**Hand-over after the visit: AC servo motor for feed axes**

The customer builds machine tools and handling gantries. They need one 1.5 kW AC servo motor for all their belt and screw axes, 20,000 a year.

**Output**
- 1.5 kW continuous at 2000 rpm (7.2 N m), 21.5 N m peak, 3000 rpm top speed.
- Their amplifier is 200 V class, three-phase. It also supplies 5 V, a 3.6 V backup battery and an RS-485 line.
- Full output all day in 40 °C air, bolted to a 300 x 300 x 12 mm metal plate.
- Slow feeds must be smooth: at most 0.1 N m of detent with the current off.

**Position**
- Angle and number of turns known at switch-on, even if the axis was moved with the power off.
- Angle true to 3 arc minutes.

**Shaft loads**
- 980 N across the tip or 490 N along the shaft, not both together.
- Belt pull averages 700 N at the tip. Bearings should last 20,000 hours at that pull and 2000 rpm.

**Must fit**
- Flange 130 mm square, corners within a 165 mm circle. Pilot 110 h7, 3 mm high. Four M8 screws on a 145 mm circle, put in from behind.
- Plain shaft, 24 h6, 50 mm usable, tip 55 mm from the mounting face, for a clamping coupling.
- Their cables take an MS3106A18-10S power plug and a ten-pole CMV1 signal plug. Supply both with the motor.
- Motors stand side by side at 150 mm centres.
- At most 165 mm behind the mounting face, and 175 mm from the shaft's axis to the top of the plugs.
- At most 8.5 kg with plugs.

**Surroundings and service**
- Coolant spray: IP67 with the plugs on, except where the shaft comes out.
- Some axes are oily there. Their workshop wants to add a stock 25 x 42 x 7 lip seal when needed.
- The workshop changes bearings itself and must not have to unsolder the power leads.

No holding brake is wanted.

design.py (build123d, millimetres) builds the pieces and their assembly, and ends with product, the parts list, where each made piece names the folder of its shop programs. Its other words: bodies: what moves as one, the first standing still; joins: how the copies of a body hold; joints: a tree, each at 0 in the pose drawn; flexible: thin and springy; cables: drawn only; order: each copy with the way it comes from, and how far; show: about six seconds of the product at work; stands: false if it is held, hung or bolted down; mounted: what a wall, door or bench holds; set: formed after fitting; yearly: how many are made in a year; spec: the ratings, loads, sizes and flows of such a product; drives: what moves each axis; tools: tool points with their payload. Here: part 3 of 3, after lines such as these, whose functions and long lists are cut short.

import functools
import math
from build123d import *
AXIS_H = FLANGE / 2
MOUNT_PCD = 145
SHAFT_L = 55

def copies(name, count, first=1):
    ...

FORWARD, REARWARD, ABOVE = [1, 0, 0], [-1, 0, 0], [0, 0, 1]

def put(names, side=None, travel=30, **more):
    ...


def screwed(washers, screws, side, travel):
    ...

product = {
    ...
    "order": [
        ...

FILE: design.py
        put(copies("Plain washer", 3), REARWARD, 20),
        *screwed(copies("M3 washer", 3, 9), copies("Base screw", 3), REARWARD, 25),
        put("@disc", REARWARD, 25),
        *screwed("M4 washer-9", "@counter", REARWARD, 20),
        put("Encoder board-1", REARWARD, 15),
        put(copies("Board screw", 3), REARWARD, 15),  # then the magnets' offset, and the disc's error against a master encoder, are stored
        {"group": "cover", "steps": [
            put("Encoder cover-1"),
            put("Encoder gasket-1", ABOVE, 10),
            put("Encoder receptacle-1", ABOVE, 20),
            put(copies("Receptacle screw", 4), ABOVE, 20),
        ]},
        put("Harness plug-1", ABOVE, 10),
        put("@cover", REARWARD, 40),
        *screwed(copies("M4 washer", 4, 4), copies("Cover screw", 4), REARWARD, 35),
        put("Label-1", [0, -1, 0], 10),
        put(["Power plug-1", "Power plug ring-1"], ABOVE, 25),
        put(["Encoder plug-1", "Encoder plug nut-1"], ABOVE, 20),
        put("Cable tie-1", in_place="tied"),
    ],
    "show": [
        {"move": {"shaft": 90}, "seconds": 0.8}, {"move": {"shaft": 180}, "seconds": 0.8},
        {"move": {"shaft": 1080}, "seconds": 2.4, "steady": True}, {"move": {"shaft": 0}, "seconds": 2},
    ],
    "stands": False,  # in use it is bolted on by its flange
    "mounted": ["Front bracket-1"],
    "spec": {
        "grams": 7440,
        "volts": 200,
        "watts": 1500,  # at the shaft; it takes about 130 more
        "ip": 67,  # with sealed plugs on, and not at the shaft's passage
        "mates": [["Front bracket-1", f"PCD {MOUNT_PCD}"]],
        "loads": [
            {"on": "Shaft-1", "newtons": 980, "way": [0, 0, -1], "at": [SHAFT_L, 0, AXIS_H]},
            {"on": "Shaft-1", "newtons": 490, "way": REARWARD, "at": [SHAFT_L, 0, AXIS_H]},
            {"joint": "shaft", "newton_metres": 21.5},
        ],
    },
}
